A contractor that drives small mine tunnels builds the field equipment for its own crews. Today they drill the blast holes by hand, close under fresh rock. They need a tracked underground drilling rig that one person drives to the face and works from a sheltered place behind the drill.

From one central set-up it must drill the whole face, including the rows along floor, walls and roof, with holes parallel to the tunnel. The outer rows lie 0.2 m from the edges. Work runs in two shifts, in water, grit and falling stones, and repairs are done underground with hand tools and a grease gun. A stop pressed at the operator's place or at the tail must halt everything, and raised loads must stay up.

The rig takes the crews' 28 mm hexagon rods, 2,475 mm long, with 43 mm bits. The site gives 380 V three-phase power at a 100 A mine plug, and water through an M20 union.

The contractor's steel fabrication shop will build it. The shop has no foundry or stamping presses, and good welders are scarce.

| Target or limit | Value |
|---|---|
| Rigs a year | 60 |
| Face covered | 3.5 × 3.5 m |
| Hole depth | at least 1.9 m |
| Steady thrust on the bit | at least 15 kN |
| Width when travelling | at most 1.2 m |
| Height when travelling | at most 2.0 m |
| Length when travelling | at most 9.5 m |
| Mass | at most 7,500 kg |
| Travel speed on the level | at least 2 km/h |
| Slope, along or across | 1 in 8 |
| Installed power | 37.5 kW |
| Distance from the supply | 40 m |
| Loose rock resting on the shelter | 200 kg |

**Design reasoning**

## What the tunnel and the plug allow

The rig has to be narrow and low on the way in, yet reach 1.55 m to each side and 3.3 m up at the face. Three cases size it: a skid turn at full mass, the boom level with everything run out, and the feed pressed against the rock.

Power settles the number of drills. A 13 kW drifter takes 66 L/min at 180 bar, or 66 × 180 / 600 = 19.8 kW of oil. Two would need 40 kW, more than the 37.5 kW allowed. So there is one drill on one boom, and one 30 kW motor turns a tandem pump for drilling, positioning and travel.

## Reaching the corners

The boom swings ±31° and lifts from 16° down to 55° up. Feed tilt and feed swing then bring the feed parallel to the tunnel. A roll-over actuator carries the rod 296 + 435 = 731 mm off its axis, so the rod can lie above, beside or below the boom.

A fixed boom of 2,040 mm would do with fewer pieces. At the lower corner its roll axis is 720 mm from the hole, which leaves 11 mm and no room for a badly parked carrier. An 800 mm telescope removes that worry.

The inner tube is 180 × 200 × 10 mm. Run out, it carries about 1,030 kg centred 2.3 m beyond the front pad: 23 kNm / 398 cm³ = 58 MPa, where S355 yields at 355 MPa. That leaves room for jolts.

## A feed that fits its own beam

The drifter travels 2,150 mm. A direct cylinder would be over 4,300 mm long when extended, and the beam is 3,885 mm. A 50 mm cylinder of 1,075 mm stroke with two wire ropes doubles the movement and halves the force: 33.4 / 2 = 16.7 kN.

The extension cylinder holds the nose on the rock with 26.9 kN, so 10 kN remains while drilling. In the outer rows the rock pushes back 1.55 m off the boom's swing axis, with 26.9 × 1.55 = 42 kNm. The swing cylinder holds only 17 kNm, so the nose's grip on the rock must carry the rest. Whether 10 kN on the nose can hold those 25 kNm has to be worked out before release.

The beam is an aluminium extrusion; the same section in steel would weigh 2.9 times as much at the far end of the boom. At 233 m a year a die is worthwhile, and it gives four guide beads and two thread ribs without welding.

## Force at the worst point of each movement

Weights are allowances until pieces are weighed, and each kilogram pulls with 9.81 N. Cylinder forces are at relief pressure, with the shortest lever in the range.

| Movement | Needed | Available |
|---|---|---|
| Each track, skid turn, 7,500 kg, friction 0.7 | 33 kN | 8,330 Nm / 0.21 m = 39.7 kN |
| Boom lift, low half | 1,330 kg × 3.16 m = 41 kNm | 200 kN × 0.34 m = 68 kNm |
| Boom swing, 1 in 8 across | 5.5 kNm | 72 kN × 0.242 m = 17 kNm |
| Feed tilt, 75° below the boom | 650 kg × 1.87 m = 12 kNm | 178 kN × 0.086 m = 15 kNm |
| Roll-over, feed across the arm | 500 kg × 1.1 m = 5.4 kNm | 7 kNm |
| Cradle tilt | 500 kg × 1.0 m = 4.9 kNm | 79 kN × 0.116 m = 9 kNm |

Feed tilt is the tightest cylinder joint, because its lever shrinks toward the end.

The boom foot turns on a 60 mm pin in two bronze bushes, each 60 mm long. At the lift cylinder's relief they see 200 kN / (2 × 60 × 60) = 28 MPa. The swing cylinder's 17 kNm can add 17 kNm / 0.12 m / (60 × 60) = 39 MPa, so their wear must be calculated for both together. Pins in paired bushes are drilled to the middle, so grease comes out between the two.

## Standing firm on a narrow carrier

Legs pointing straight ahead would put the feet 690 mm apart. Swivelled out 27° by hand and pinned, they stand 1,272 mm apart, and they fold forward for travel. Each jack presses its foot down with about 28 kN.

The shelter stands on one post, so a single cylinder lowers it without racking. Four posts would need lifting in step.

## Materials and how pieces are made

At 60 rigs a year, cut plate suits the shop. Tube and straight plates keep weld length down.

| Pieces | Material | Process | What it asks of the shape |
|---|---|---|---|
| Frame, boom, wrist, cradle plates | S355 | laser or plasma, welded | flat outlines; pin seats line-bored after welding |
| Cross beams, inner boom, posts | S355 box section | sawn | constant section |
| Pins | 42CrMo4 | turned, hardened, ground | relief groove under the flange |
| Bushes | phosphor bronze | turned | flange takes end thrust |
| Feed beam, holders | aluminium 6061-T6 | extruded, sawn, drilled | one section throughout |
| Slide liners | acetal | extruded, sawn | replaceable lengths |
| Bead wear strips | stainless 304 | laser, bent | hook round the bead |
| Doors, lids | DC01 | laser, bent | 3 mm sheet, open folds |

Track chains and rollers, final drives, cylinders, drifter, pumps, valves, motor and electrical devices are bought. Each positioning cylinder has a load-holding valve, and the track brakes close by spring.

## Hoses along a moving boom

Hoses gather in one bundle through three rings. One loop pays out for the telescope, the next for tilt, swing and roll, and an arc round the arm serves the extension. I allow about 1,580 mm in the first loop and 1,940 mm in the second. Both lengths must be tried through the full roll with everything out.

The trailing cable winds on a 970 mm reel and passes slip rings to the cabinet. The isolator's handle is reached through an opening in the side panel.

## Building and servicing it

1. Weld, line-bore and paint the frame; fit motor and pump, then screw on the finished track frames.
2. Pin on the outriggers; fit tank and cabinet.
3. Pin on swing bracket, boom, wrist and cradle with their cylinders.
4. Build the feed on a bench, slide it into the cradle, then fit hoses and covers.

The hood lid and doors come off for the power pack. The pump comes out with the right door off. Flush nipples on the rope sheaves are reached through holes in the beam with the drifter fully back.

## Check against the brief

| Target | Verdict |
|---|---|
| 60 a year | suits cut plate, sawn tube and extrusions; welding hours not costed |
| Face 3.5 × 3.5 m | reach met, with the feed rolled under for the lowest rows; clearance of feed and hoses at the corners to be tested |
| Depth 1.9 m | met: 2,150 − 28 = 2,122 mm |
| Thrust 15 kN | 16.7 kN before friction, which may take 1.7 kN at most; losses at sheaves and slides to be calculated, then tested, above all in the outer rows, where the boom relies on the nose's grip |
| Width 1.2 m | met: about 1,065 mm over parked cable and screw heads, 1,180 mm over the shelter roof |
| Height 2.0 m | met with the seat empty: 1,740 mm over the hose drum, boom down and feed level, with the hose loops tied up off the floor; shelter 1,650 mm fully down. Not shown with a driver seated, who needs it near 2.0 m. The ribs then leave 1,940 − 900 = 1,040 mm over the seat, and a tall driver in a helmet needs about 1,020 mm; a seat 100 mm higher would miss that by 80 mm. So he sits low, 290 mm over the deck. The backrest stands 690 mm from the levers, as his knees reach about 650 mm. That puts the left door's front edge beside his elbow and the hood lid 55 mm behind the front of the backrest's top. The extinguisher then stands at his right shoulder, 285 − 35 = 250 mm from the seat's middle, where a broad driver leaning back takes 280 mm, so it must move at least 30 mm to the right; headroom, leg room, elbow room and room for his back and right shoulder to be tested |
| Length 9.5 m | met: 8,480 mm in that pose |
| Mass 7,500 kg | estimate 6,500 kg; to be weighed |
| Speed 2 km/h | met: 190°/s at 210 mm radius is 2.5 km/h |
| Slope 1 in 8 | pull met: 16.5 of 79 kN; stability to be tested |
| Power 37.5 kW | met: 30 + 4 + 3 kW of motors, 0.5 kW control |
| Rods, plug and water union | met: 28 × 2,475 mm rod with 43 mm bit; motors draw 57 + 8 + 6 = 71 A of 100 A; M20 inlet |
| 40 m from supply | length met: 48 m cable, 44 m with two turns left; heating of the turns still wound at 71 A to be worked out |
| 200 kg on shelter | met for resting rock. On a front corner it bends the two roof beams, with the roof's own weight, by 1,962 N × 1.29 m + 0.65 kNm = 3.2 kNm, or 3.2 kNm / 33.7 cm³ = 95 MPa, and twists them by 1,962 N × 0.59 m = 1.16 kNm; together about 110 MPa. At the side edge it bends one rib and the sheet over it by 1,962 N × 0.48 m / 6 cm³ = 157 MPa, under half the yield point. Falling rock to be tested |
| Operator under shelter | not shown: a broad driver's shoulder is 285 + 280 = 565 mm from the middle, and the post's play lets the raised roof lean 16 mm to the side. At 1,180 mm wide it still reaches 590 − 16 − 565 = 9 mm past the shoulder, but the extinguisher as drawn pushes him 30 mm out, 21 mm too far; at 800 mm even the seat would stand out by 57 mm. Cover to be tested with a driver seated |
| Stop from both places, loads held | buttons, valves and brakes fitted; to be tested. Missed for the drifter on a steep feed, which drops if its single rope breaks |
| Two shifts in water and grit, repairs underground | pins are greased by gun and liners unscrew; pressed-in bushes need a screw puller. Life of bushes, liners and ropes not shown, to be worked out |

Weak spots, all still open:

- The sheaves are only ten rope diameters across, so the ropes need regular inspection. A break would drop the drifter down a steep feed, so each must give way to two 8 mm ropes side by side. Either one, breaking at about 40 kN, holds the full 16.7 kN; room for their grooves and end fittings beside the feed cylinder has to be worked out.
- The feed's tail clears the boom by about 60 mm in the travel pose. It can strike the boom when rolled under, unless the extension is run out first; an interlock must block the roll until then.
- The shelter post has 2 mm play on each side, and the roof can nod about 20 mm at its front. Guide pads in the sleeve must take this up.
- No joint measures its angle; the operator aims by eye. The contractor must say how far a hole may stray from parallel, and the feed needs an angle gauge to suit.

The model that follows still has the single feed ropes. They hold up its release.

design.py (build123d, millimetres) builds the pieces and their assembly, and ends with product, the parts list, where each made piece names the folder of its shop programs. Part 1 of 5:

FILE: design.py
"""Crawler face drilling rig. It faces -x; its left side is -y."""

import functools
import math
from collections import defaultdict, namedtuple

from build123d import *


# ---- Materials and colours
S355, S235, DC01 = "structural steel S355", "mild steel S235", "steel DC01"
PIN_STEEL, BRONZE, ACETAL = "alloy steel 42CrMo4", "phosphor bronze", "acetal (POM)"
ALUMINIUM, STAINLESS = "aluminium 6061-T6", "stainless steel 304"
ORANGE, GREY, SLATE, WHITE = "#ec7424 paint", "#78828d paint", "#4d555f paint", "#d3d9e0 paint"
BLACK, SILVER, RED = "#1e1f22 paint", "#aab1ba paint", "#c8232a paint"

# ---- Pivots
PLAY = 0.5  # end float at each side of a pivot
RUNNING, PRESS, CLOSING = 0.06, 0.09, 0.06  # off a pin; on a bush; on its bore, which closes as it is pressed in
THRUST = 5  # thickness of a bush's flange
BUSH_SEAT = {40: 50, 50: 60, 60: 72}  # by pin diameter
BOSS = {40: 70, 50: 80, 60: 100}
CLEAR = {5: 5.5, 6: 6.6, 8: 9, 10: 11, 12: 13.5, 16: 17.5, 20: 22}
PITCH = {5: 0.8, 6: 1, 8: 1.25, 10: 1.5, 12: 1.75, 16: 2, 20: 2.5}

# ---- Tracks
HALF = 500  # half the width over the tracks
SHOE_W, SHOE_T, GROUSER = 250, 7, 16
TRACK_Y = HALF - SHOE_W / 2
AXLE_X, AXLE_Z = 965, 265
LINKS, TEETH, CHAIN_R, CHAIN_PIN = 51, 13, 210, 28  # 101.6 chain
TREAD_R = 187  # the rails of the links, from the axle
ROLLER_R, ROLLER_FOOT = 45, 20
ROLLER_XS = [-665 + 295 * k for k in range(5)]
TOP_ROLLER_X = -75
ROLLER_Z, TOP_ROLLER_Z = AXLE_Z - TREAD_R + ROLLER_R, AXLE_Z + TREAD_R - ROLLER_R
ROLLER_BOLTS = [(x, y) for x in (-34, 34) for y in (-72, 72)]
TRACK_FRONT, TRACK_REAR, TRACK_INNER, TRACK_T = -1090, 700, 98, 12
STOOL, STOOL_W = 40, 30
TRACK_LOW, TRACK_TOP = ROLLER_Z + ROLLER_FOOT, TOP_ROLLER_Z - ROLLER_FOOT - STOOL
BAR_W, BAR_T = 40, 15  # flat bar of the roller flanges and idler guides
YOKE_HALF, YOKE_BACK, SPRING_SEAT = 40, -720, -330
TENSIONER_BOLTS = [(y, z) for y in (-76, 76) for z in (-25, 25)]
HATCH_X, HATCH_Z, HATCH_BOLTS = -250, 240, [(-84, 0), (84, 0)]
DRIVE_SPIGOT, DRIVE_HUB, DRIVE_PLATE_T, SPROCKET_T = 190, 230, 30, 25
DRIVE_PCD, SPROCKET_PCD = 232, 268

# ---- Main frame
DECK, DECK_T, DECK_FRONT, SEAM, TAIL = 612, 12, -1160, 1120, 2430
SKIRT_T, SKIRT_LOW, SKIRT_FRONT = 12, 550, -1560
INNER = HALF - SKIRT_T
RAIL_Y, RAIL_T, BELLY, BELLY_T = 220, 20, 230, 12
FRONT_WALL, REAR_WALL, WALL_T = -1500, 1290, 20
NOSE_LOW, NOSE_TOP, NOSE_T = 200, 590, 25
TAIL_LOW, TAIL_KNEE, TAIL_RISE = 250, 1920, 370
CROSS_XS, CROSS_W, CROSS_H = (-560, 420), 150, 100
FRAME_BOLTS = [(x, z) for x in (-115, 115) for z in (268, 318)]
BEARER_XS, BEARER_H = (DECK_FRONT, -765), 90
LASHING = (-1455, 518)

# ---- Outriggers
SWIVEL_X, SWIVEL_Y, SPLAY = -1590, 345, 27
LOCK_R, LOCK_D, LOCK_HOLE = 90, 30, 30.5
LEG_X, LEG_Z, JACK_Z, LEG, LEG_DROP, LEG_EYE = -130, 325, 480, 560, 24, 90
LEG_HALF, LEG_T, PAD_T = 50, 15, 15
ANKLE_Z = LEG_Z - LEG * math.sin(math.radians(LEG_DROP))
FORK_HALF, FORK_T, FORK_LOW, FORK_TOP, FORK_HEEL = LEG_HALF + THRUST + PLAY, 20, 240, 550, 30

# ---- Pedestal and swing bracket
SWING_X, COLUMN_X, COLUMN_Y, COLUMN_T = -1130, -1000, 125, 25
SHELF_TOP, CROWN_LOW, LUG_T = 900, 1410, 40
BRACKET_Y, BRACKET_T, BRACKET_DECKS, SWING_BOSS = 70, 20, (920, 1360), 169
BOOM_X, BOOM_Z, LIFT_BASE = -1365, 1365, (-1460, 1000)
GUARD_Y, GUARD_Z, GUARD_SIZE, GUARD_FRONT, GUARD_REAR = 275, 963, 150, -2120, -1460
SWING_BASE, ANCHOR_Y, ANCHOR_HALF = (-2050, 280), 290, 31
BRACKET_FRONT = -1380
BEACON_X = -945

# ---- Boom, along its own axis from the foot pin
BOOM_LIFT, BOOM_MOUTH, BOOM_Y, BOOM_T, BOOM_HALF = 20, -1650, 98, 12, 125
TUBE_W, TUBE_H, TUBE_Z, TUBE_FRONT, TUBE_REAR = 180, 200, -40, -1950, -330
WEAR_T, WEAR_XS, WEAR_BOLTS = 10, (-1570, -1230), [(-35, 0), (35, 0)]
BOOM_TOP, BOOM_LOW = (TUBE_Z + s * (TUBE_H / 2 + PLAY + WEAR_T + BOOM_T) for s in (1, -1))
PLUGS, PLUG_D, PLUG_PITCH = [(-1510, 15), (-1565, -85), (-1205, 15), (-1260, -85)], 36, 2
TELESCOPE, TELESCOPE_BASE, TELESCOPE_TIP, TELESCOPE_PAD = 800, (-180, 10), (-1905, -55), 100
LIFT_TIP, LIFT_LUG_Y = (-1315, -230), 45
TILT_PIVOT, TILT_BASE, HEAD_T = (-2040, 80), (-1295, 190), 20
BULKHEAD_X, UNION_Y, UNION_ZS = -570, -200, [35 - 44 * k for k in range(8)]
CLAMP_D, CLAMP_L, CLAMP_LEAN, BOOM_CLAMP, HEAD_CLAMP = 110, 36, 45, (-1355, -200, -328), (-2010, -200, -460)
BOOM_STUD, HEAD_STUD, STUD_D, SLING_D, RING_EYE = (-1340, -140), (-1945, -125), 20, 6, 16

# ---- Wrist, along the roll axis from the tilt pin
WRIST_TILT, HORN, CHEEK_Y, CHEEK_T, WRIST_HALF, WRIST_T = 6, (15, 245), 35, 25, 80, 20
BOX_FRONT, BOX_REAR, BOX_IN, BOX_OUT, CHEEK_FRONT = -190, 515, -130, -290, -200
KNUCKLE_X, SLEW_BASE, SLEW_TIP, KNUCKLE_HALF = -330, (470, -225), (-350, -225), 30
MOUNT_X, MOUNT_D, MOUNT_T, MOUNT_PCD, ARM_X, ARM_PCD = -440, 250, 25, 212, -940, 125
COWL_Y, COWL_BOLTS = -112, [(-705, -33), (-705, 33)]
ARM_HALF, ARM_T, ARM_PLATE_T, CRADLE_PIVOT, DUMP_TIP = 95, 20, 25, (-1162, 296), (-1028, 165)
ARM_CLAMP = (-1160, 0, -320)

# ---- Cradle and feed, along the beam from the cradle pin
CRADLE_TILT, CRADLE_FRONT, CRADLE_REAR, CRADLE_LOW, CRADLE_T = -1, -385, 905, 30, 15
CRADLE_Y = ARM_HALF + THRUST + PLAY
DUMP_BASE, DUMP_LUG_Y, EXTEND_BASE, EXTEND_TIP, EXTEND_LUG_Y = (710, -22), 55, (-1000, 98), (835, 98), 25
EXTENSION, FEED = 1500, 2150
BEAM_FRONT, BEAM_REAR, BEAM_LOW, BEAM_Y, BEAM_WALL, BEAM_FLOOR = -1365, 2520, 165, 55, 8, 14
BEAD_Y, BEAD_ZS, BEAD, STRIP_T = 65, (180, 295), 16, 1
RIB_Y, RIB_Z, RIB_HALF = 62, 238, 15  # a rib along each web takes the threads
HOLDER_HALF, HOLDER_W, LINER_HALF, LINER_W, HOLDER_BOLT = 28, 50, 20, 30, 40
LONG_HOLDER, SHORT_HOLDER, SADDLE_XS = 370, 180, (-285, 765)
SADDLE_T, CARRIAGE_T = 15, 20
CRADLE_TOP, CARRIAGE_Z = BEAD_ZS[0] - HOLDER_HALF - SADDLE_T, BEAD_ZS[1] + HOLDER_HALF
GUIDE_X, DRUM_X, DRIFTER_XS, ROD_Z = -187, 2365, (1300, 1850), 435
RAM_Y, RAM_Z, FEED_BLOCK_XS, FEED_BLOCK, FEED_PORT_XS = -14, 245, (-150, 2325), 40, (2472, 2502)
ROPE_Y, ROPE_D, ROPE_LUG_T, ANCHOR_X, ANCHOR_L, STUD_L, TENSIONER_L = 27, 10, 25, 950, 180, 100, 300
SHEAVE_R, SHEAVE_W, SHEAVE_BORE, HANGER_HALF, HANGER_T = 50, 16, 50, 42, 15
SHEAVE_XS = [x + s * (FEED_BLOCK + HANGER_HALF) for s, x in zip((-1, 1), FEED_BLOCK_XS)]
AXLE_NIPPLE, AXLE_NIPPLE_R = 6, 14  # on the side of the axle that the rope doesn't load
DRIFTER_BOLTS = [(x, y) for x in (1440, 1575, 1710) for y in (-88, 88)]
GUIDE_D, DRUM_BORE, DRUM_SCREW, DRUM_THREAD, AXLE_SCREW, AXLE_THREAD = 40, 30, 10, 22, 8, 14
PLUG_KEY, CHIP_ROOM = (19, 13.5), 3  # hexagon socket, across flats and deep
SHANK_X, ROD_LENGTH, NOSE_X, BUFFER_Z = 1045, 2475, -1464, 405
EXTEND_BOLTS = [(x, y) for x in (-1125, -1085, -930) for y in (-24, 24)]
HOSE_BOLTS, HOSE_PLATE_Y = [(x, RIB_Z) for x in (410, 530, 650)], -127
MANIFOLD_X, MANIFOLD_Z, MANIFOLD_PORTS, MANIFOLD_BOLTS = 655, 445, [(z, y) for z in (46, 0, -46) for y in (45, 15)], [(-30, -23), (30, 23)]
RAIL_XS, RAIL_OUT = (-830, 200), -150

# ---- Console, seat and canopy
CONSOLE_FRONT, CONSOLE_REAR, CONSOLE_LOW, CONSOLE_TOP, CONSOLE_IN = -1240, -680, 843, 1398, -250
CONSOLE_BOLTS = [(x, y) for x in (-975, -750) for y in (-455, -295)]
VALVE_ZS, VALVE_X, VALVE_BOLTS = (975, 1180), -800, [(x, y) for x in (-55, 55) for y in (-60, 60)]
FLUSHING_AT, FLUSHING_BOLTS = (-1000, 1078), [(0, -39), (0, 39)]
CONSOLE_DOOR_BOLTS = [(x, z) for x in (-1215, -705) for z in (880, 1230)]
HANDLE, HANDLE_BOLTS, CATCH = (-745, 1025), [(0, -75), (0, 75)], (-810, 1150)
SEAT_X, SEAT_Y, SEAT_Z, SEAT_HALF, SEAT_BOLTS = 10, -285, 820, 140, [(x, y) for x in (-80, 80) for y in (-110, 110)]
HOOP_XS, HOOP_Y, HOOP_TOP, HOOP_D = (-255, 5), -475, 1205, 25
POST_X, POST, SLEEVE, SLEEVE_TOP, POST_LOW = 280, 100, 120, 1420, 1130
CANOPY_TRAVEL, CANOPY_RISE = 635, 35  # lowered, it stops 41 over the lid and can't crush a finger
CANOPY_FRONT, CANOPY_REAR, CANOPY_HALF, CANOPY_TOP, CANOPY_LOW, CANOPY_T = -1060, 590, 590, 2250, 2185, 5
CANOPY_PIN_Z, LAMP_X, LAMP_YS, LAMP_Z = 2110, -985, (-300, -100, 100, 300), 2162
POST_BOLTS = [(x, y) for x in (-32, 32) for y in (-32, 32)]
BOTTLE_Y, BOTTLE_BOLTS = 30, [(30, 1070), (30, 1100)]

# ---- Power pack and its covers
TANK_FRONT, TANK_REAR, TANK_LEFT, TANK_RIGHT, TANK_TOP, TANK_T = -690, 15, -70, 480, 1085, 4
TANK_BOLTS = [(x, y) for x in (TANK_FRONT - 20, TANK_REAR + 20) for y in (-30, 445)]
FILTER_AT, TRAM_AT, GAUGE_AT = (-110, 340), (-170, 50), (-500, 330)
TANK_PAD_T, TANK_TOP_T, SOCKET_T = 12, 6, 20
DRAINS, TANK_PLUG, RETURN_WAY = [(360, 980), (240, 680)], (405, 650), (-130, 1135)
SECTION, SECTIONS = 29, 6  # pitch and number of the spools of a valve
DECK_WAY, HOOD_WAY, COLUMN_WAY, TAIL_WAY = (140, 40), (430, -130), (-830, 0), (1385, -140)  # hose and cable ways
SLEEVE_WAY, POST_WAY = 400, 2215
MOTOR_X, MOTOR_Y, MOTOR_RAIL_T, MOTOR_RAIL_BOLT = 640, 220, 15, 205
MOTOR_Z, FOOT_XS, FOOT_Y = DECK + MOTOR_RAIL_T + 200, (133, 438), 159  # IEC 200L B35
MOTOR_FEET, MOTOR_BOLTS = ([(MOTOR_X + x, MOTOR_Y + s * y) for x in FOOT_XS for s in (-1, 1)] for y in (FOOT_Y, MOTOR_RAIL_BOLT))
SUCTION = 125  # beside and under the pump's axis
SUCTION_Y, SUCTION_Z = MOTOR_Y + SUCTION, MOTOR_Z - SUCTION
BELL_L, PUMP_BOLTS = 180, [(-90.5, 0), (90.5, 0)]  # SAE C two-bolt
BOOSTER_AT, COMPRESSOR_AT, COOLER_AT = (720, -340), (1640, 10), (720, -120)
SKID_BOLTS = [(x, y) for x in (-180, 180) for y in (-70, 70)]
BOW_XS, BOW_T, HOOD_RAIL_Y, HOOD_RAIL_LOW = (POST_X + SLEEVE / 2, 1102), 8, 445, 1441
LID_TOP, LID_T, LID_FRONT, LID_REAR, LID_LOW = 1544, 3, 170, 1225, 1488
DOOR_FRONT, DOOR_REAR, DOOR_T, DOOR_CREASE = 48, 1108, 3, 1340
DOOR_BOLTS, LATCH_X, LATCH_Z = [(230, 1463), (1080, 1463)], 615, 688
LID_BOLTS = [(x, y) for x in (260, 700, 1140) for y in (-420, 420)]
LIFTING_EYES = [(790, -150), (1170, -150)]
REAR_BOW_X, REAR_TOP, REAR_LEFT, SIDE_T, TAIL_BREAK, TAIL_SLOPE = 2330, 1515, -290, 12, 2110, 15
REAR_LID_XS, TAIL_LID_XS, SIDE_PANEL_BOLTS = (1300, 2040), (50, 180), [(x, z) for x in (1160, 2280) for z in (680, 1380)]
CABINET_FRONT, CABINET_REAR, CABINET_BACK, CABINET_FACE, CABINET_LOW, CABINET_TOP = 1450, 2200, 170, 420, 700, 1370
CONTACTORS, ISOLATOR_AT, RELAYS, SUPPLY_AT = [(x, 1040) for x in (1620, 1760, 1900)], (1690, 1230), [(1620, 850), (1760, 850)], (1980, 1255)
ISOLATOR_SHAFT, ISOLATOR_BOLTS = 8, [(-28, 0), (28, 0)]  # of its handle
DEVICE_BOLTS, EARTH_BAR_AT, EARTH_LUG_AT = [(0, -62), (0, 62)], (1540, 1260), (1385, 425)
REEL_X, REEL_Z, REEL_D, REEL_CORE, REEL_W, REEL_T, SPOKES = 1748, 1140, 970, 560, 168, 6, 12
REEL_PCD, REEL_DRIVE_PCD, CAP_PCD = 110, 230, 168
FAIRLEAD_X, FAIRLEAD_YS, FAIRLEAD_LOW, FAIRLEAD_TOP = 2385, (-468, -362), 990, 1290
PLUG_AT, PLUG_BOLTS, WATER_INLET = (2210, -355), [(-60, 48), (60, -48)], (-200, 680)
STOP_CONSOLE, STOP_TAIL, LAMP_BOLTS = (-375, 1083), (-150, 1250), [(-28, 0), (28, 0)]


def polar(count, diameter, start=0):
    turns = [math.radians(start + 360 * k / count) for k in range(count)]
    return [(diameter / 2 * math.cos(t), diameter / 2 * math.sin(t)) for t in turns]


def shifted(points, x, y):
    return [(x + u, y + v) for u, v in points]


# ---- Where each link lies
WORLD = Location()
TRACKS = [Pos(0, s * TRACK_Y, 0) for s in (-1, 1)]
DRIVES = [Pos(AXLE_X, s * TRACK_Y, AXLE_Z) * Rot(-90 * s, 0, 0) for s in (-1, 1)]  # z outward
SWIVELS = [Pos(SWIVEL_X, s * SWIVEL_Y, 0) * Rot(0, 0, -s * SPLAY) for s in (-1, 1)]
LEGS = [swivel * Pos(LEG_X, 0, LEG_Z) * Rot(0, -LEG_DROP, 0) for swivel in SWIVELS]
FEET = [leg * Pos(-LEG, 0, 0) * Rot(0, LEG_DROP, 0) for leg in LEGS]
BOOM = Pos(BOOM_X, 0, BOOM_Z) * Rot(0, BOOM_LIFT, 0)
WRIST = BOOM * Pos(TILT_PIVOT[0], 0, TILT_PIVOT[1]) * Rot(0, WRIST_TILT - BOOM_LIFT, 0)
CRADLE = WRIST * Pos(CRADLE_PIVOT[0], 0, CRADLE_PIVOT[1]) * Rot(0, CRADLE_TILT, 0)
REEL = Pos(REEL_X, -HALF, REEL_Z) * Rot(90, 0, 0)  # z outward, from the outer face
TAIL_LID = Pos(TAIL_BREAK, 0, REAR_TOP) * Rot(0, TAIL_SLOPE, 0)
SIDES = ("left", "right")

# ---- Pins: the place of the flange's bearing face, the diameter and half the length
Pivot = namedtuple("Pivot", "place d half")


def cross_pin(link, at, d, half, side=1):
    return Pivot(link * Pos(at[0], side * half, at[1]) * Rot(-90 * side, 0, 0), d, half)


def upright_pin(link, at, z, d, half, up=1):
    return Pivot(link * Pos(*at, z + up * half) * Rot(90 - 90 * up, 0, 0), d, half)


SWING_PIN = (LUG_T + SWING_BOSS) / 2 + THRUST + PLAY
PIVOTS = {
    "lower swing": upright_pin(WORLD, (SWING_X, 0), SHELF_TOP - LUG_T + SWING_PIN, 60, SWING_PIN, -1),
    "upper swing": upright_pin(WORLD, (SWING_X, 0), CROWN_LOW + LUG_T - SWING_PIN, 60, SWING_PIN),
    "swing base": upright_pin(WORLD, SWING_BASE, GUARD_Z, 40, GUARD_SIZE / 2),
    "swing tip": upright_pin(WORLD, (SWING_X, ANCHOR_Y), GUARD_Z, 40, ANCHOR_HALF + 20),
    "boom": cross_pin(BOOM, (0, 0), 60, BOOM_HALF),
    "lift base": cross_pin(WORLD, LIFT_BASE, 50, BRACKET_Y + BRACKET_T, -1),
    "lift tip": cross_pin(BOOM, LIFT_TIP, 50, LIFT_LUG_Y + 20),
    "telescope base": cross_pin(BOOM, TELESCOPE_BASE, 40, BOOM_Y + BOOM_T),
    "telescope tip": cross_pin(BOOM, TELESCOPE_TIP, 40, TUBE_W / 2 + HEAD_T),
    "tilt": cross_pin(BOOM, TILT_PIVOT, 60, TUBE_W / 2 + HEAD_T),
    "tilt base": cross_pin(BOOM, TILT_BASE, 50, TUBE_W / 2 + HEAD_T),
    "tilt tip": cross_pin(WRIST, HORN, 50, CHEEK_Y + CHEEK_T),
    "knuckle": upright_pin(WRIST, (KNUCKLE_X, 0), 0, 50, WRIST_HALF + WRIST_T),
    "slew base": upright_pin(WRIST, SLEW_BASE, 0, 40, WRIST_HALF + WRIST_T),
    "slew tip": upright_pin(WRIST, SLEW_TIP, 0, 40, KNUCKLE_HALF + 20),
    "cradle": cross_pin(CRADLE, (0, 0), 60, CRADLE_Y + CRADLE_T + 10, -1),
    "dump base": cross_pin(CRADLE, DUMP_BASE, 40, DUMP_LUG_Y + 20),
    "dump tip": cross_pin(WRIST, DUMP_TIP, 40, ARM_HALF),
    "extension base": cross_pin(CRADLE, EXTEND_BASE, 40, EXTEND_LUG_Y + 15),
    "extension tip": cross_pin(CRADLE, EXTEND_TIP, 40, CRADLE_Y + CRADLE_T),
    "canopy": cross_pin(WORLD, (POST_X, CANOPY_PIN_Z), 30, POST / 2 + 12),
}
for s, hand, swivel, leg in zip((-1, 1), SIDES, SWIVELS, LEGS):
    PIVOTS |= {
        f"{hand} swivel": upright_pin(WORLD, (SWIVEL_X, s * SWIVEL_Y), (NOSE_LOW + NOSE_TOP) / 2, 50, (NOSE_TOP - NOSE_LOW) / 2),
        f"{hand} leg": cross_pin(swivel, (LEG_X, LEG_Z), 40, FORK_HALF + FORK_T, s),
        f"{hand} jack base": cross_pin(swivel, (LEG_X, JACK_Z), 40, FORK_HALF + FORK_T, s),
        f"{hand} jack tip": cross_pin(leg, (-LEG, LEG_EYE), 40, LEG_HALF, s),
        f"{hand} foot": cross_pin(leg, (-LEG, 0), 40, LEG_HALF, s),
    }


def middle(pivot):
    return PIVOTS[pivot].place * Pos(0, 0, -PIVOTS[pivot].half)


# ---- Bushed bosses: the place of the middle, the pin's diameter and the length
BOSS_FLOAT = THRUST + PLAY
BOSSES = {
    "lower swing": (Pos(SWING_X, 0, SHELF_TOP + BOSS_FLOAT + SWING_BOSS / 2), 60, SWING_BOSS),
    "upper swing": (Pos(SWING_X, 0, CROWN_LOW - BOSS_FLOAT - SWING_BOSS / 2), 60, SWING_BOSS),
    "boom": (middle("boom"), 60, 2 * (BRACKET_Y + BRACKET_T)),
    "tilt": (middle("tilt"), 60, TUBE_W - 2 * BOSS_FLOAT),
    "knuckle": (middle("knuckle"), 50, 2 * (WRIST_HALF - BOSS_FLOAT)),
    "cradle": (middle("cradle"), 60, 2 * ARM_HALF),
    **{f"{hand} swivel": (middle(f"{hand} swivel"), 50, NOSE_TOP - NOSE_LOW - 2 * (NOSE_T + BOSS_FLOAT)) for hand in SIDES},
    **{f"{hand} leg": (middle(f"{hand} leg"), 40, 2 * LEG_HALF) for hand in SIDES},
}

# ---- Cylinders. Bar: the port reliefs of the piston side and the rod side, which keep each rod under a third of its buckling load.
# Valve: where the load-holding valve stands on the barrel, as the distance from the base pin and the turn; otherwise it is a cartridge in an end.
Ram = namedtuple("Ram", "name bore rod tube pin base_w tip_w barrel closed stroke bar valve")
SWING_RAM = Ram("Swing", 80, 45, 92, 40, 128, 60, 520, 770, 301, (160, 210), None)
LIFT_RAM = Ram("Lift", 110, 63, 130, 50, 138, 88, 930, 1126, 436, (210, 210), (330, 0))
TELESCOPE_RAM = Ram("Telescope", 63, 45, 75, 40, 194, 158, 1560, 1726, TELESCOPE, (130, 210), None)
TILT_RAM = Ram("Tilt", 120, 50, 136, 50, 178, 68, 500, 673, 307, (110, 190), (150, 0))
SLEW_RAM = Ram("Slew", 80, 45, 92, 40, 158, 58, 575, 656, 322, (160, 210), None)
DUMP_RAM = Ram("Dump", 80, 40, 92, 40, 108, 148, 470, 575, 275, (160, 210), (180, -90))
EXTEND_RAM = Ram("Extension", 70, 50, 82, 40, 48, 199, 1720, 1835, EXTENSION, (70, 140), None)  # fed through its rod
JACK_RAM = Ram("Jack", 80, 50, 95, 40, 109, 68, 370, 509, 131, (210, 210), None)
FEED_BORE, FEED_BAR, CANOPY_BORE, CANOPY_BAR = 50, 170, 40, 70


def ram_places(name):
    """Barrel and rod, each at its own pin, with x from base to tip and y along the pins."""
    base, tip = middle(f"{name} base"), middle(f"{name} tip")
    way, pin = tip.position - base.position, Plane(base).z_dir
    pin = pin if pin.Y + pin.Z > 0 else -pin
    return [Location(Plane(end.position, x_dir=way, z_dir=-way.cross(pin))) for end in (base, tip)]


# ---------------------------------------------------------------- Sketches and features
def eye(x, y, r):
    """A corner of an outline that wraps round a pin at x, y."""
    return x, y, r, "eye"


def outline(*corners):
    """A flat face. A corner is (x, y), (x, y, fillet radius) or an eye."""
    if sum(a[0] * b[1] - b[0] * a[1] for a, b in zip(corners, corners[1:] + corners[:1])) < 0:
        corners = corners[::-1]
    sides = []
    for a, b in zip(corners, corners[1:] + corners[:1]):
        ra, rb = (c[2] if len(c) == 4 else 0 for c in (a, b))
        span = Vector(b[:2]) - Vector(a[:2])
        way = span.normalized().rotate(Axis.Z, math.degrees(math.asin((ra - rb) / span.length)))
        out = Vector(way.Y, -way.X)
        sides.append([Vector(a[:2]) + out * ra, Vector(b[:2]) + out * rb, way])
    edges = []
    for k, corner in enumerate(corners):
        before, after = sides[k - 1], sides[k]
        if len(corner) == 3:
            setback = corner[2] * math.tan(math.radians(before[2].get_angle(after[2])) / 2)
            before[1], after[0] = before[1] - before[2] * setback, after[0] + after[2] * setback
        if len(corner) > 2:
            edges.append(Edge.make_tangent_arc(before[1], before[2], after[0]))
    edges += [Edge.make_line(a, b) for a, b, _ in sides if (b - a).length > 1e-6]
    face = Face(Wire(edges))
    return face if face.normal_at().Z > 0 else -face


def rectangle(x0, x1, y0, y1, r=0):
    return outline(*[(x, y, r) if r else (x, y) for x, y in ((x0, y0), (x1, y0), (x1, y1), (x0, y1))])


def mirrored(*corners):
    """The outline that has these corners on one side of x = 0 and their images on the other."""
    return outline(*corners, *[(-c[0], *c[1:]) for c in corners[::-1] if c[0]])


def disc(d, x=0, y=0):
    return Face(Wire.make_circle(d / 2, Plane((x, y, 0))))


def hexagon(flats):
    return outline(*polar(6, flats / math.cos(math.pi / 6)))


def folded(t, r, *points):
    """The section of a sheet of thickness t along its middle line, bent to the inside radius r."""
    path = [Vector(p) for p in points]
    ways = [(b - a).normalized() for a, b in zip(path, path[1:])]
    faces = []
    for side in (1, -1):
        corners = []
        for k, point in enumerate(path):
            before, after = ways[max(k - 1, 0)], ways[min(k, len(ways) - 1)]
            mean = (before + after).normalized()
            spot = point + Vector(-mean.Y, mean.X) * (side * t / 2 / mean.dot(after))
            turn = before.cross(after).Z * side
            corners.append((spot.X, spot.Y) if abs(turn) < 1e-9 else (spot.X, spot.Y, r if turn > 0 else r + t))
        faces += corners[::side]
    return outline(*faces)


def box_section(w, h, wall):
    return rectangle(-w / 2, w / 2, -h / 2, h / 2, 2 * wall) - rectangle(wall - w / 2, w / 2 - wall, wall - h / 2, h / 2 - wall, wall)


def along_x(section, x0, x1, mode=Mode.ADD):
    """Extrudes a section drawn in y and z."""
    extrude(Plane.YZ.offset(x0) * section, x1 - x0, dir=(1, 0, 0), mode=mode)


def along_y(section, y0, y1, mode=Mode.ADD):
    """Extrudes a section drawn in x and z."""
    extrude(Plane.XZ.offset(-y0) * section, y1 - y0, dir=(0, 1, 0), mode=mode)


def along_z(section, z0, z1, mode=Mode.ADD):
    extrude(Plane.XY.offset(z0) * section, z1 - z0, dir=(0, 0, 1), mode=mode)


def window(*sections):
    """Cuts right through a plate."""
    extrude(list(sections), 300, both=True, mode=Mode.SUBTRACT)


def block(x0, x1, y0, y1, z0, z1, r=0, mode=Mode.ADD):
    along_z(rectangle(x0, x1, y0, y1, r), z0, z1, mode)


def spin(*profile, at=WORLD, mode=Mode.ADD):
    """Revolves a profile of (radius, z) about the z axis of at."""
    revolve(at * (Plane.XZ * outline(*profile)), Axis(at.position, Plane(at).z_dir), mode=mode)


def holes(d, points, plane=Plane.XY, depth=None):
    """Through holes, or holes to a depth from the face that plane lies on. A hole of a thread's size is tapped."""
    with Locations(plane), Locations(*points):
        Hole(d / 2, depth)


def blind_threads(d, points, plane, depth):
    """Tapped holes with their core drilled three pitches deeper."""
    holes(d, points, plane, depth)
    holes(round(d - PITCH[d] + 0.01, 1), points, plane, depth + 3 * PITCH[d])


def hex_socket(flats, depth, top):
    """A broached hexagon with its pilot hole."""
    holes(flats, [(0, 0)], Plane.XY.offset(top), depth + CHIP_ROOM)
    along_z(hexagon(flats + 0.1), top - depth, top, Mode.SUBTRACT)


def flange_screws(d):
    """Size, length and places of the screws that hold a pin's flange."""
    screw, length, r = (8, 16, d / 2 + 10) if d <= 40 else (10, 25, d / 2 + 13)
    return screw, length, [(r, 0), (-r, 0)]


def pin_seat(d, x, y, plane=Plane.XY):
    """A line-bored H8 seat for a pin, with the threads for its flange."""
    screw, _, places = flange_screws(d)
    holes(d, [(x, y)], plane)
    holes(screw, shifted(places, x, y), plane)


def side(y):
    """Places a plate drawn in x and z; its thickness runs from y toward -y."""
    return Pos(0, y, 0) * Rot(90, 0, 0)


def pair(inner, t, link=WORLD):
    """Places for a left and a right plate whose inner faces lie at -inner and inner."""
    return [link * side(-inner), link * side(inner + t)]


def across(x):
    """Places a plate drawn in y and z; its thickness runs from x toward +x."""
    return Location(Plane.YZ.offset(x))


def level(z):
    return Pos(0, 0, z)


FLIP = Rot(180, 0, 0)
ALONG_X, ALONG_Y = Rot(0, 90, 0), Rot(-90, 0, 0)


def made(material, finish, name=None, **more):
    """Marks a piece that the shop makes."""
    def mark(make):
        make = functools.cache(make)
        make.title = name or make.__name__[5:].replace("_", " ").capitalize()
        make.entry = {"material": material, "finish": finish, **more}
        return make
    return mark


def bought(what, finish, kg=None, material="steel", name=None, **more):
    """Marks a piece that is bought; without kg it weighs what is drawn."""
    def mark(make):
        return made(material, finish, name, bought=what, **({"grams": 1000 * kg} if kg else {}), **more)(make)
    return mark


def thread(male, d, pitch, z0, z1):
    """A thread on a piece's own z axis."""
    return {"male": male, "d": d, "pitch": pitch, "from": [0, 0, z0], "to": [0, 0, z1]}


# ---------------------------------------------------------------- Screws, pins, bushes and cylinders
@bought("ISO4762 M{}x{}", "zinc steel", name="Screw M{}x{}")
def make_screw(d, length):
    head, key = {5: (8.5, 4), 6: (10, 5), 8: (13, 6), 10: (16, 8), 12: (18, 10), 16: (24, 14), 20: (30, 17)}[d]
    with BuildPart() as part:
        spin((0, -length), (d / 2 - 0.6, -length), (d / 2, 0.6 - length), (d / 2, 0), (head / 2, 0), (head / 2, d), (0, d))
        along_z(hexagon(key), d / 2, d, Mode.SUBTRACT)
    return part.part


@bought("ISO7380 M{}x{}", "zinc steel", name="Button screw M{}x{}")
def make_button_screw(d, length):
    head, high, key = {6: (10.5, 3.3, 4), 8: (14, 4.4, 5)}[d]
    with BuildPart() as part:
        spin((0, -length), (d / 2 - 0.6, -length), (d / 2, 0.6 - length), (d / 2, 0), (head / 2, 0), (head / 2, 0.6), (d / 2, high), (0, high))
        along_z(hexagon(key), high / 3, high, Mode.SUBTRACT)
    return part.part


@bought("ISO4032 M{}", "zinc steel", name="Nut M{}")
def make_nut(d):
    flats, high = {12: (18, 10.8), 16: (24, 14.8), 20: (30, 18)}[d]
    with BuildPart() as part:
        extrude(hexagon(flats), high)
        holes(d, [(0, 0)])
    return part.part


NIPPLE, NIPPLE_DEPTH, RELIEF = 10, 8, 4
SHORT_WAY, OUTLET = 60, 8  # depth of a cylinder pin's greaseway; from a greaseway's floor to its cross hole


def fits(pivot, d, length):
    return pivot.d == d and 0 <= 2 * pivot.half - length < 5


def greaseway(d, length):
    """A pin that runs in two bushes lets its grease out in the middle, between them."""
    return length / 2 + OUTLET if any(fits(PIVOTS[name], d, length) for name in BOSSES) else min(length / 2, SHORT_WAY)


@made(PIN_STEEL, "steel", "Pin {}x{}")
def make_pin(d, length):
    screw, _, places = flange_screws(d)
    r, flange = (d - RUNNING) / 2, places[0][0] + screw
    relief = [(r, -RELIEF), (r - RELIEF / 2, -RELIEF, RELIEF / 2), (r - RELIEF / 2, 0, RELIEF / 2)]  # runs out the grinding wheel
    with BuildPart() as part:
        spin((0, -length), (r - 1, -length), (r, 3 - length), *relief, (flange, 0), (flange, screw - 1), (flange - 1, screw), (0, screw))
        holes(CLEAR[screw], places)
        holes(NIPPLE, [(0, 0)], Plane.XY.offset(-length), NIPPLE_DEPTH)  # M10 x 1
        holes(NIPPLE - 1, [(0, 0)], Plane.XY.offset(-length), greaseway(d, length))
        holes(4, [(0, greaseway(d, length) - OUTLET - length)], Plane.XZ)
    return part.part


@bought("grease nipple DIN 71412 A M10 x 1", "zinc steel", threads=[thread(True, NIPPLE, 1, 0, -5.5)])
def make_grease_nipple():
    with BuildPart() as part:
        spin((0, -5.5), (5, -5.5), (5, 0), (3, 0), (2.5, 6), (3.25, 7.5), (2, 10), (0, 10))
        along_z(hexagon(11), 0, 3)
    return part.part


def seat_depth(d, length):
    """A short boss is bored through; a long one keeps the tube's bore between its bushes."""
    return length if length < 2 * d + 25 else d + 3


@made(S355, ORANGE, "Boss {}x{}")
def make_boss(d, length):
    r, seat, h, depth = BOSS[d] / 2, BUSH_SEAT[d] / 2, length / 2, seat_depth(d, length)
    land = [(seat, h - depth), (seat - 0.5, h - depth), (seat - 0.5, depth - h), (seat, depth - h)] if depth < length else []
    with BuildPart() as part:
        spin((seat + 1, -h), (r - 1, -h), (r, 1 - h), (r, h - 1), (r - 1, h), (seat + 1, h), (seat, h - 1), *land, (seat, 1 - h))
    return part.part


@made(BRONZE, "bronze", "Bush {}x{}")
def make_bush(d, length):
    r, seat, flange = (d + CLOSING) / 2, (BUSH_SEAT[d] + PRESS) / 2, BOSS[d] / 2 - 3
    with BuildPart() as part:
        spin((r, -length), (seat - 0.6, -length), (seat, 2 - length), (seat, 0), (flange, 0), (flange, THRUST), (r + 1, THRUST), (r, THRUST - 1))
    return part.part


RAM = "hydraulic cylinder {0.bore}/{0.rod}, stroke {0.stroke}, 210 bar, with load-holding valve"
PISTON = 50  # length of a piston with its seal and guide rings


def ram_eye(ram, width):
    along_y(disc(ram.pin + 32), -width / 2, width / 2)
    holes(ram.pin, [(0, 0)], Plane.XZ)


def piston(bore, at):
    """A piston with the groove of its seal."""
    r = bore / 2 - 0.1
    spin((0, 0), (r, 0), (r, 20), (r - 4, 20), (r - 4, 30), (r, 30), (r, PISTON), (0, PISTON), at=at)


@bought(RAM, SLATE, name="{0.name} barrel")
def make_barrel(ram):
    heel, r, rod = ram.pin + 15, ram.tube / 2, ram.rod / 2 + 0.1
    floor = heel + 15
    gland = floor + PISTON + ram.stroke
    with BuildPart() as part:
        spin((0, 10), (ram.pin / 2, 10), (ram.pin / 2, heel - 8), (r - 8, heel - 8), (r, heel), (r, ram.barrel - 22), (r - 2, ram.barrel - 20), (r - 2, ram.barrel - 3),
             (r - 5, ram.barrel), (rod, ram.barrel), (rod, gland), (ram.bore / 2, gland), (ram.bore / 2, floor), (0, floor), at=ALONG_X)
        if ram.barrel - gland > 120:  # stop tube
            along_x(disc(ram.bore), gland + 20, ram.barrel - 70, Mode.SUBTRACT)
        ram_eye(ram, ram.base_w)
        if ram.valve:
            along_x(Rot(0, 0, ram.valve[1]) * rectangle(-25, 25, ram.bore / 2 + 1, r + 28, 3), ram.valve[0] - 40, ram.valve[0] + 40)
    return part.part


@bought(RAM, "chrome", name="{0.name} rod")
def make_rod(ram):
    start = ram.pin + 30 - ram.closed
    with BuildPart() as part:
        along_x(disc(ram.rod), start, -ram.pin / 2 - 2)
        piston(ram.bore, Pos(start, 0, 0) * ALONG_X)
        ram_eye(ram, ram.tip_w)
    return part.part


# ---------------------------------------------------------------- Main frame
DECK_LOW, NOSE_UNDER, BULK_T = DECK - DECK_T, NOSE_TOP - NOSE_T, 12
CROSS_Z = BELLY + RAIL_T + 2 + CROSS_H / 2
TAIL_BOLT = (1856, 350)


@made(S355, GREY)
def make_hull_rail():
    front, motor = FRONT_WALL + WALL_T, 145
    with BuildPart() as part:
        extrude(outline((front, BELLY), (AXLE_X - motor, BELLY), (AXLE_X - motor, AXLE_Z + motor, 130), (AXLE_X + motor, AXLE_Z + motor, 130), (AXLE_X + motor, TAIL_LOW), (REAR_WALL, TAIL_LOW),
                        (REAR_WALL, DECK_LOW), (DECK_FRONT, DECK_LOW), (DECK_FRONT, NOSE_UNDER), (front, NOSE_UNDER)), RAIL_T)
        window(*[Pos(x, CROSS_Z) * rectangle(-CROSS_W / 2, CROSS_W / 2, -CROSS_H / 2, CROSS_H / 2, 16) for x in CROSS_XS])
        holes(CLEAR[20], [p for x in CROSS_XS for p in shifted(FRAME_BOLTS, x, 0)])
    return part.part


@made(S355, GREY)
def make_cross_beam():
    half = RAIL_Y + RAIL_T - 8  # short of the rail's face, for the weld
    with BuildPart() as part:
        along_y(box_section(CROSS_W, CROSS_H, 8), -half, half)
    return part.part


@made(S355, GREY)
def make_column_bearer():
    """Carries the pedestal's overturning moment from the deck to the rails."""
    with BuildPart() as part:
        block(0, COLUMN_T, -RAIL_Y, RAIL_Y, -BEARER_H, 0)
    return part.part


@made(S355, GREY)
def make_belly_plate():
    with BuildPart() as part:
        extrude(rectangle(-1380, 730, -RAIL_Y, RAIL_Y), BELLY_T)
        holes(CLEAR[10], shifted(POST_BOLTS, POST_X, 0))
        window(rectangle(-1250, -800, -130, 130, 60), rectangle(-380, 60, -130, 130, 60))  # service openings
    return part.part


@made(S355, GREY)
def make_front_wall():
    with BuildPart() as part:
        extrude(rectangle(-INNER, INNER, NOSE_LOW + NOSE_T, NOSE_UNDER), WALL_T)
    return part.part


def nose(rear, waist):
    """A plate across the front with an ear for each outrigger."""
    ear = SWIVEL_X - LOCK_R - 35
    extrude(Rot(0, 0, -90) * mirrored((INNER, rear), (INNER, SKIRT_FRONT), (SWIVEL_Y + 90, ear, 60), (SWIVEL_Y - 45, ear, 60), (SWIVEL_Y - 115, FRONT_WALL - 10, 30), *waist), NOSE_T)
    for s in (-1, 1):
        pin_seat(50, SWIVEL_X, s * SWIVEL_Y)


@made(S355, GREY)
def make_nose_floor():
    with BuildPart() as part:
        nose(-1385, [])
    return part.part


@made(S355, GREY)
def make_nose_deck():
    with BuildPart() as part:
        nose(DECK_FRONT, [(150, FRONT_WALL - 10), (150, -1330, 40)])
        holes(LOCK_HOLE, [(SWIVEL_X - LOCK_R * math.cos(t), s * (SWIVEL_Y + LOCK_R * math.sin(t))) for s in (-1, 1) for t in (0, math.radians(SPLAY))])
    return part.part


@made(S355, GREY)
def make_rear_wall():
    with BuildPart() as part:
        extrude(rectangle(-INNER, INNER, TAIL_LOW, DECK_LOW), BULK_T)
        window(rectangle(-150, 150, 340, 520, 50))
    return part.part


def tail_outline(front, top, rear):
    return [(front, TAIL_LOW), (TAIL_KNEE, TAIL_LOW), (rear, TAIL_RISE), (rear, top)]


@made(S355, GREY)
def make_tail_rail():
    front = REAR_WALL + BULK_T
    with BuildPart() as part:
        extrude(outline(*tail_outline(front, DECK_LOW, TAIL - WALL_T), (front, DECK_LOW)), RAIL_T)
    return part.part


@made(S355, GREY)
def make_tail_wall():
    with BuildPart() as part:
        extrude(rectangle(-INNER, INNER, TAIL_RISE, DECK_LOW), WALL_T)
        holes(70, [(0, 460)])  # towing eye
    return part.part


@made(S355, GREY)
def make_front_skirt():
    with BuildPart() as part:
        extrude(outline((SKIRT_FRONT, NOSE_LOW), (-1383, NOSE_LOW), (-1383, SKIRT_LOW, 320), (SEAM, SKIRT_LOW), (SEAM, DECK), (DECK_FRONT, DECK), (DECK_FRONT - 20, NOSE_TOP), (SKIRT_FRONT, NOSE_TOP)), SKIRT_T)
        holes(45, [LASHING])
    return part.part


@made(S355, GREY)
def make_tail_skirt():
    with BuildPart() as part:
        extrude(outline(*tail_outline(1277, DECK, TAIL), (SEAM + 2, DECK), (SEAM + 2, 535), (1277, 430, 200)), SKIRT_T)
        holes(90, [(1490, 478), (2350, 507)])
        holes(CLEAR[16], [TAIL_BOLT])
    return part.part


@made(S355, GREY)
def make_earth_boss():
    """Behind the skirt; its screw takes the lead to the pit's earth."""
    with BuildPart() as part:
        extrude(disc(45), SOCKET_T)
        holes(16, [(0, 0)])
    return part.part


@made(S355, GREY)
def make_lashing_pad():
    with BuildPart() as part:
        extrude(rectangle(SKIRT_FRONT + 8, -1405, 456, NOSE_TOP - 8, 6), 10)
        holes(45, [LASHING])
    return part.part


@made(S235, "#c9c8c2 paint")
def make_step_strip():
    with BuildPart() as part:
        extrude(rectangle(-702, -375, SKIRT_LOW + 4, DECK - 4, 3), 3)
    return part.part


def skid(at):
    return shifted(SKID_BOLTS, *at)


@made(S355, GREY)
def make_deck():
    with BuildPart() as part:
        extrude(rectangle(DECK_FRONT, SEAM, -INNER, INNER), DECK_T)
        window(Pos(POST_X, 0) * rectangle(-SLEEVE / 2, SLEEVE / 2, -SLEEVE / 2, SLEEVE / 2, 16))
        window(Pos(DECK_WAY) * rectangle(-55, 55, -165, 165, 30))
        holes(110, [HOOD_WAY, COLUMN_WAY])
        holes(12, TANK_BOLTS)
        holes(30, MOTOR_FEET)  # room for the heads of the foot screws
        holes(10, skid(BOOSTER_AT) + skid(COOLER_AT) + MOTOR_BOLTS)
    return part.part


CABINET_FEET = [(x, y) for x in (CABINET_FRONT - 25, CABINET_REAR + 25) for y in (CABINET_BACK + 30, CABINET_FACE - 30)]


@made(S355, ORANGE)
def make_tail_deck():
    with BuildPart() as part:
        extrude(rectangle(SEAM, TAIL, -INNER, INNER), DECK_T)
        holes(110, [TAIL_WAY])
        holes(10, skid(COMPRESSOR_AT) + CABINET_FEET + [EARTH_LUG_AT])
        holes(8, shifted(PLUG_BOLTS, *PLUG_AT))
    return part.part


# ---------------------------------------------------------------- Tracks
@made(S355, GREY)
def make_track_side():
    with BuildPart() as part:
        extrude(rectangle(TRACK_FRONT, TRACK_REAR, TRACK_LOW, TRACK_TOP, 8), TRACK_T)
        holes(76, [(HATCH_X, HATCH_Z)])  # reaches the tensioner's grease valve
        holes(10, shifted(HATCH_BOLTS, HATCH_X, HATCH_Z))
    return part.part


FRAME_PAD_T = TRACK_Y - TRACK_INNER - TRACK_T - RAIL_Y - RAIL_T


@made(S355, GREY)
def make_frame_pad():
    with BuildPart() as part:
        extrude(rectangle(-160, 160, BELLY, TRACK_TOP - 2, 10), FRAME_PAD_T)
        holes(20, FRAME_BOLTS)
    return part.part


@made(S355, GREY)
def make_track_top():
    with BuildPart() as part:
        extrude(rectangle(-750, TRACK_REAR, -TRACK_INNER, TRACK_INNER), TRACK_T)
    return part.part


@made(S355, GREY)
def make_roller_flange():
    with BuildPart() as part:
        block(TRACK_FRONT + 10, TRACK_REAR - 10, -BAR_W / 2, BAR_W / 2, 0, BAR_T)
        holes(12, [(x + u, v - TRACK_INNER + BAR_W / 2) for x in ROLLER_XS for u, v in ROLLER_BOLTS if v > 0])
    return part.part


@made(S355, GREY)
def make_idler_guide():
    """Runs on under the track top, and so stiffens the side against the idler's thrust in a turn."""
    with BuildPart() as part:
        block(TRACK_FRONT + 10, -600, -BAR_W / 2, BAR_W / 2, 0, BAR_T)
    return part.part


@made(S355, GREY)
def make_spring_seat():
    with BuildPart() as part:
        extrude(rectangle(-TRACK_INNER, TRACK_INNER, TRACK_LOW + BAR_T, TRACK_TOP - TRACK_T), 20)
        holes(40, [(0, AXLE_Z)])
        holes(CLEAR[12], [(y, AXLE_Z) for y in (-45, 45)])
    return part.part


@made(S355, GREY)
def make_chain_guard():
    with BuildPart() as part:
        extrude(outline((-985, TRACK_LOW), (-985, 45, 15), (420, 45, 15), (450, TRACK_LOW)), 10)
        window(*[rectangle(x - 62, x + 62, 90, TRACK_LOW + 20, 15) for x in ROLLER_XS[:4]])
    return part.part


@made(S355, GREY)
def make_drive_plate():
    low, top = TRACK_LOW + BAR_T, TRACK_TOP - TRACK_T
    with BuildPart() as part:
        extrude(outline((590, top), (590, low), (TRACK_REAR + 10, low), eye(AXLE_X, AXLE_Z, 165), (TRACK_REAR + 10, top)), DRIVE_PLATE_T)
        holes(DRIVE_SPIGOT + 2.5, [(AXLE_X, AXLE_Z)])
        holes(CLEAR[16], shifted(polar(8, DRIVE_PCD, 22.5), AXLE_X, AXLE_Z))
    return part.part


@made(S355, GREY)
def make_roller_stool():
    with BuildPart() as part:
        block(-60, 60, -STOOL_W / 2, STOOL_W / 2, 0, STOOL)
        blind_threads(12, [(x, 0) for x, y in ROLLER_BOLTS if y > 0], Plane.XY.offset(STOOL), 22)
    return part.part


@made(S355, GREY)
def make_tensioner_hatch():
    with BuildPart() as part:
        extrude(mirrored((0, -74, 12), (120, 0, 12), (0, 74, 12)), 5)
        holes(CLEAR[10], HATCH_BOLTS)
    return part.part


ROLLER = "sealed track roller 90, 6 t class"


@bought(ROLLER, GREY)
def make_roller_axle():
    with BuildPart() as part:
        along_y(disc(32), -60, 60)
        for y in (-87, 56):
            along_y(outline((-48, ROLLER_FOOT), (-48, 0), (-22, 0), eye(0, 0, 22), (22, 0), (48, 0), (48, ROLLER_FOOT)), y, y + 31)
        holes(CLEAR[12], ROLLER_BOLTS)
    return part.part


@bought(ROLLER, SLATE)
def make_roller_shell():
    r = ROLLER_R
    with BuildPart() as part:
        spin((16.05, -55.5), (r + 8, -55.5), (r + 8, -49), (r, -45), (r, 45), (r + 8, 49), (r + 8, 55.5), (16.05, 55.5), at=ALONG_Y)
    return part.part


IDLER = "front idler 374 with yoke, 6 t class"

@bought(IDLER, SLATE)
def make_idler_yoke():
    back = YOKE_BACK + AXLE_X
    with BuildPart() as part:
        along_y(disc(50), -60, 60)
        for y in (-TRACK_INNER + PLAY, 56):
            block(-70, back, y, y + 41.5, PLAY - YOKE_HALF, YOKE_HALF - PLAY)
        block(back - 35, back, -60, 60, PLAY - YOKE_HALF, YOKE_HALF - PLAY)
        holes(12, TENSIONER_BOLTS, Plane.YZ.offset(back), 24)
    return part.part


@bought(IDLER, SLATE)
def make_idler_wheel():
    half = [(25.05, 55.5), (50, 55.5), (60, 12), (150, 10), (165, 42), (TREAD_R, 42), (TREAD_R, 20), (TREAD_R + 7, 16)]
    with BuildPart() as part:
        spin(*half, *[(r, -z) for r, z in half[::-1]], at=ALONG_Y)
    return part.part


@bought("track tensioner: grease cylinder with caged recoil spring, 45 kN", BLACK)
def make_track_tensioner():
    length = SPRING_SEAT - YOKE_BACK
    coils = [p for k in range(7) for p in ((28, 25 + 34 * k), (56, 25 + 34 * k, 12), (56, 50 + 34 * k, 12), (28, 50 + 34 * k))]
    with BuildPart() as part:
        along_x(rectangle(-92, 92, -39, 39, 10), 0, 15)
        spin((0, 15), (28, 15), *coils, (28, 262), (58, 262), (58, 275), (38, 275), (38, length - 25), (60, length - 25), (60, length), (12, length), (12, length + 60), (0, length + 60), at=ALONG_X)
        holes(CLEAR[12], TENSIONER_BOLTS, Plane.YZ, 16)
        holes(12, [(y, 0) for y in (-45, 45)], Plane.YZ.offset(length), 22)
    return part.part


FINAL_DRIVE = "final drive 8330 Nm at 220 bar: self-shifting two-speed piston motor, 50:1 planetary gearbox and spring brake"
DRIVE_FACE = DRIVE_PLATE_T - TRACK_INNER


@bought(FINAL_DRIVE, GREY, kg=34)
def make_drive_motor():
    with BuildPart() as part:
        spin((0, -235), (70, -235), (70, -180), (DRIVE_SPIGOT / 2, -170), (DRIVE_SPIGOT / 2, DRIVE_FACE), (134, DRIVE_FACE), (134, DRIVE_FACE + 22), (80, DRIVE_FACE + 22), (80, 20), (0, 20))
        block(-55, 55, -45, 45, -262, -235, 6)  # counterbalance valve
        holes(16, polar(8, DRIVE_PCD, 22.5), Plane.XY.offset(DRIVE_FACE), 23)
    return part.part


@bought(FINAL_DRIVE, GREY, kg=36)
def make_drive_hub():
    r, seat = DRIVE_HUB / 2, -SPROCKET_T / 2
    with BuildPart() as part:
        spin((80.1, DRIVE_FACE + 23), (r + 4, DRIVE_FACE + 23), (r + 4, seat - 22), (152, seat - 22), (152, seat), (r, seat), (r, 98), (r - 7, 105), (0, 105), (0, 20.5), (80.1, 20.5))
        holes(12, polar(12, SPROCKET_PCD), Plane.XY.offset(seat), 23)
    return part.part


CHAIN_STEP = (4 * AXLE_X + 2 * math.pi * CHAIN_R) / LINKS


@bought("track sprocket, 13 teeth, pitch 101.6", SLATE)
def make_sprocket():
    root, teeth = CHAIN_R - CHAIN_PIN / 2, []
    for k in range(TEETH):
        for r, turn in ((root, -4.6), (root, 4.6), (CHAIN_R + 14, 11.8), (CHAIN_R + 14, 15.9)):
            teeth += polar(1, 2 * r, 90 + 360 * k / TEETH + turn)
    with BuildPart() as part:
        extrude(outline(*teeth), SPROCKET_T / 2, both=True)
        along_z(disc(2 * TREAD_R) - disc(2 * TREAD_R - 30), -40, 40)  # rim that carries the links
        holes(DRIVE_HUB + 0.1, [(0, 0)])
        holes(CLEAR[12], polar(12, SPROCKET_PCD))
    return part.part


def on_chain(run):
    """The place at a distance along the pin line, from the top of the sprocket; y points outward."""
    turn = math.pi * CHAIN_R
    half, run = divmod(run % (2 * turn + 4 * AXLE_X), turn + 2 * AXLE_X)
    return Rot(0, 0, 180 * half) * Pos(AXLE_X, 0) * Rot(0, 0, -math.degrees(min(run, turn) / CHAIN_R)) * Pos(max(run - turn, 0), CHAIN_R)


@bought("steel track chain, 51 links of 101.6, with 250 triple-grouser shoes", "#2b2d30 paint")
def make_track_chain():
    back = AXLE_Z - GROUSER - SHOE_T - CHAIN_R
    plate, tip = back + SHOE_T, back + SHOE_T + GROUSER
    shoe = outline((-50, back), (50, back), (50, plate), *[p for x in (36, 0, -36) for p in ((x + 7, plate), (x + 4, tip), (x - 4, tip), (x - 7, plate))], (-50, plate))
    with BuildSketch() as rails:
        SlotCenterToCenter(2 * AXLE_X, 2 * (CHAIN_R + back + 2))
        SlotCenterToCenter(2 * AXLE_X, 2 * TREAD_R, mode=Mode.SUBTRACT)
    with BuildPart() as part:
        for y in (-42, 22):
            along_y(rails.sketch, y, y + 20)
        along_y(Sketch([on_chain((k + 0.5) * CHAIN_STEP) * shoe for k in range(LINKS)]), -SHOE_W / 2, SHOE_W / 2)
        along_y(Sketch([on_chain(k * CHAIN_STEP) * disc(CHAIN_PIN) for k in range(LINKS)]), -45, 45)
        along_y(disc(2 * CHAIN_R + 30, AXLE_X), -22, 22, Mode.SUBTRACT)
    return part.part


# ---------------------------------------------------------------- Outriggers
@made(S355, GREY)
def make_fork_cheek():
    with BuildPart() as part:
        extrude(outline((FORK_HEEL, FORK_LOW), (FORK_HEEL, FORK_TOP), (LEG_X + 10, FORK_TOP, 30), eye(LEG_X, JACK_Z, 52), (LEG_X - 25, 400, 60), eye(LEG_X, LEG_Z, 52), (LEG_X + 40, FORK_LOW, 30)), FORK_T)
        pin_seat(40, LEG_X, LEG_Z)
        pin_seat(40, LEG_X, JACK_Z)
    return part.part


def fork_plate(front):
    extrude(outline((front, -FORK_HALF), (FORK_HALF, -FORK_HALF, 25), (FORK_HALF, FORK_HALF, 25), (front, FORK_HALF)), FORK_T)
    holes(BOSS[50], [(0, 0)])


@made(S355, GREY)
def make_fork_top():
    with BuildPart() as part:
        fork_plate(-LOCK_R - 35)
        holes(LOCK_HOLE, [(-LOCK_R, 0)])
    return part.part


@made(S355, GREY)
def make_fork_floor():
    with BuildPart() as part:
        fork_plate(-62)
    return part.part


@made(S355, GREY)
def make_splay_stop():
    """The heel of the inner cheek meets it when the leg is folded in, that of the outer cheek when it is splayed."""
    wall, heel = FRONT_WALL - SWIVEL_X, (FORK_HALF - 5, FORK_HALF + FORK_T + 3)
    splayed = [tuple(Vector(FORK_HEEL, y).rotate(Axis.Z, -SPLAY))[:2] for y in heel]
    with BuildPart() as part:
        extrude(outline((wall, -heel[1]), (FORK_HEEL, -heel[1]), (FORK_HEEL, -heel[0]), (48, -25), *splayed, (wall, splayed[1][1])), FORK_T)
    return part.part


@made(PIN_STEEL, "zinc steel")
def make_lock_pin():
    r, length = LOCK_D / 2, NOSE_TOP - FORK_TOP + FORK_T + 4
    with BuildPart() as part:
        spin((0, -length), (r - 2, -length), (r, 4 - length), (r, 0), (19, 0), (19, 6), (13, 12), (13, 34), (19, 40), (19, 48), (17, 50), (0, 50))
    return part.part
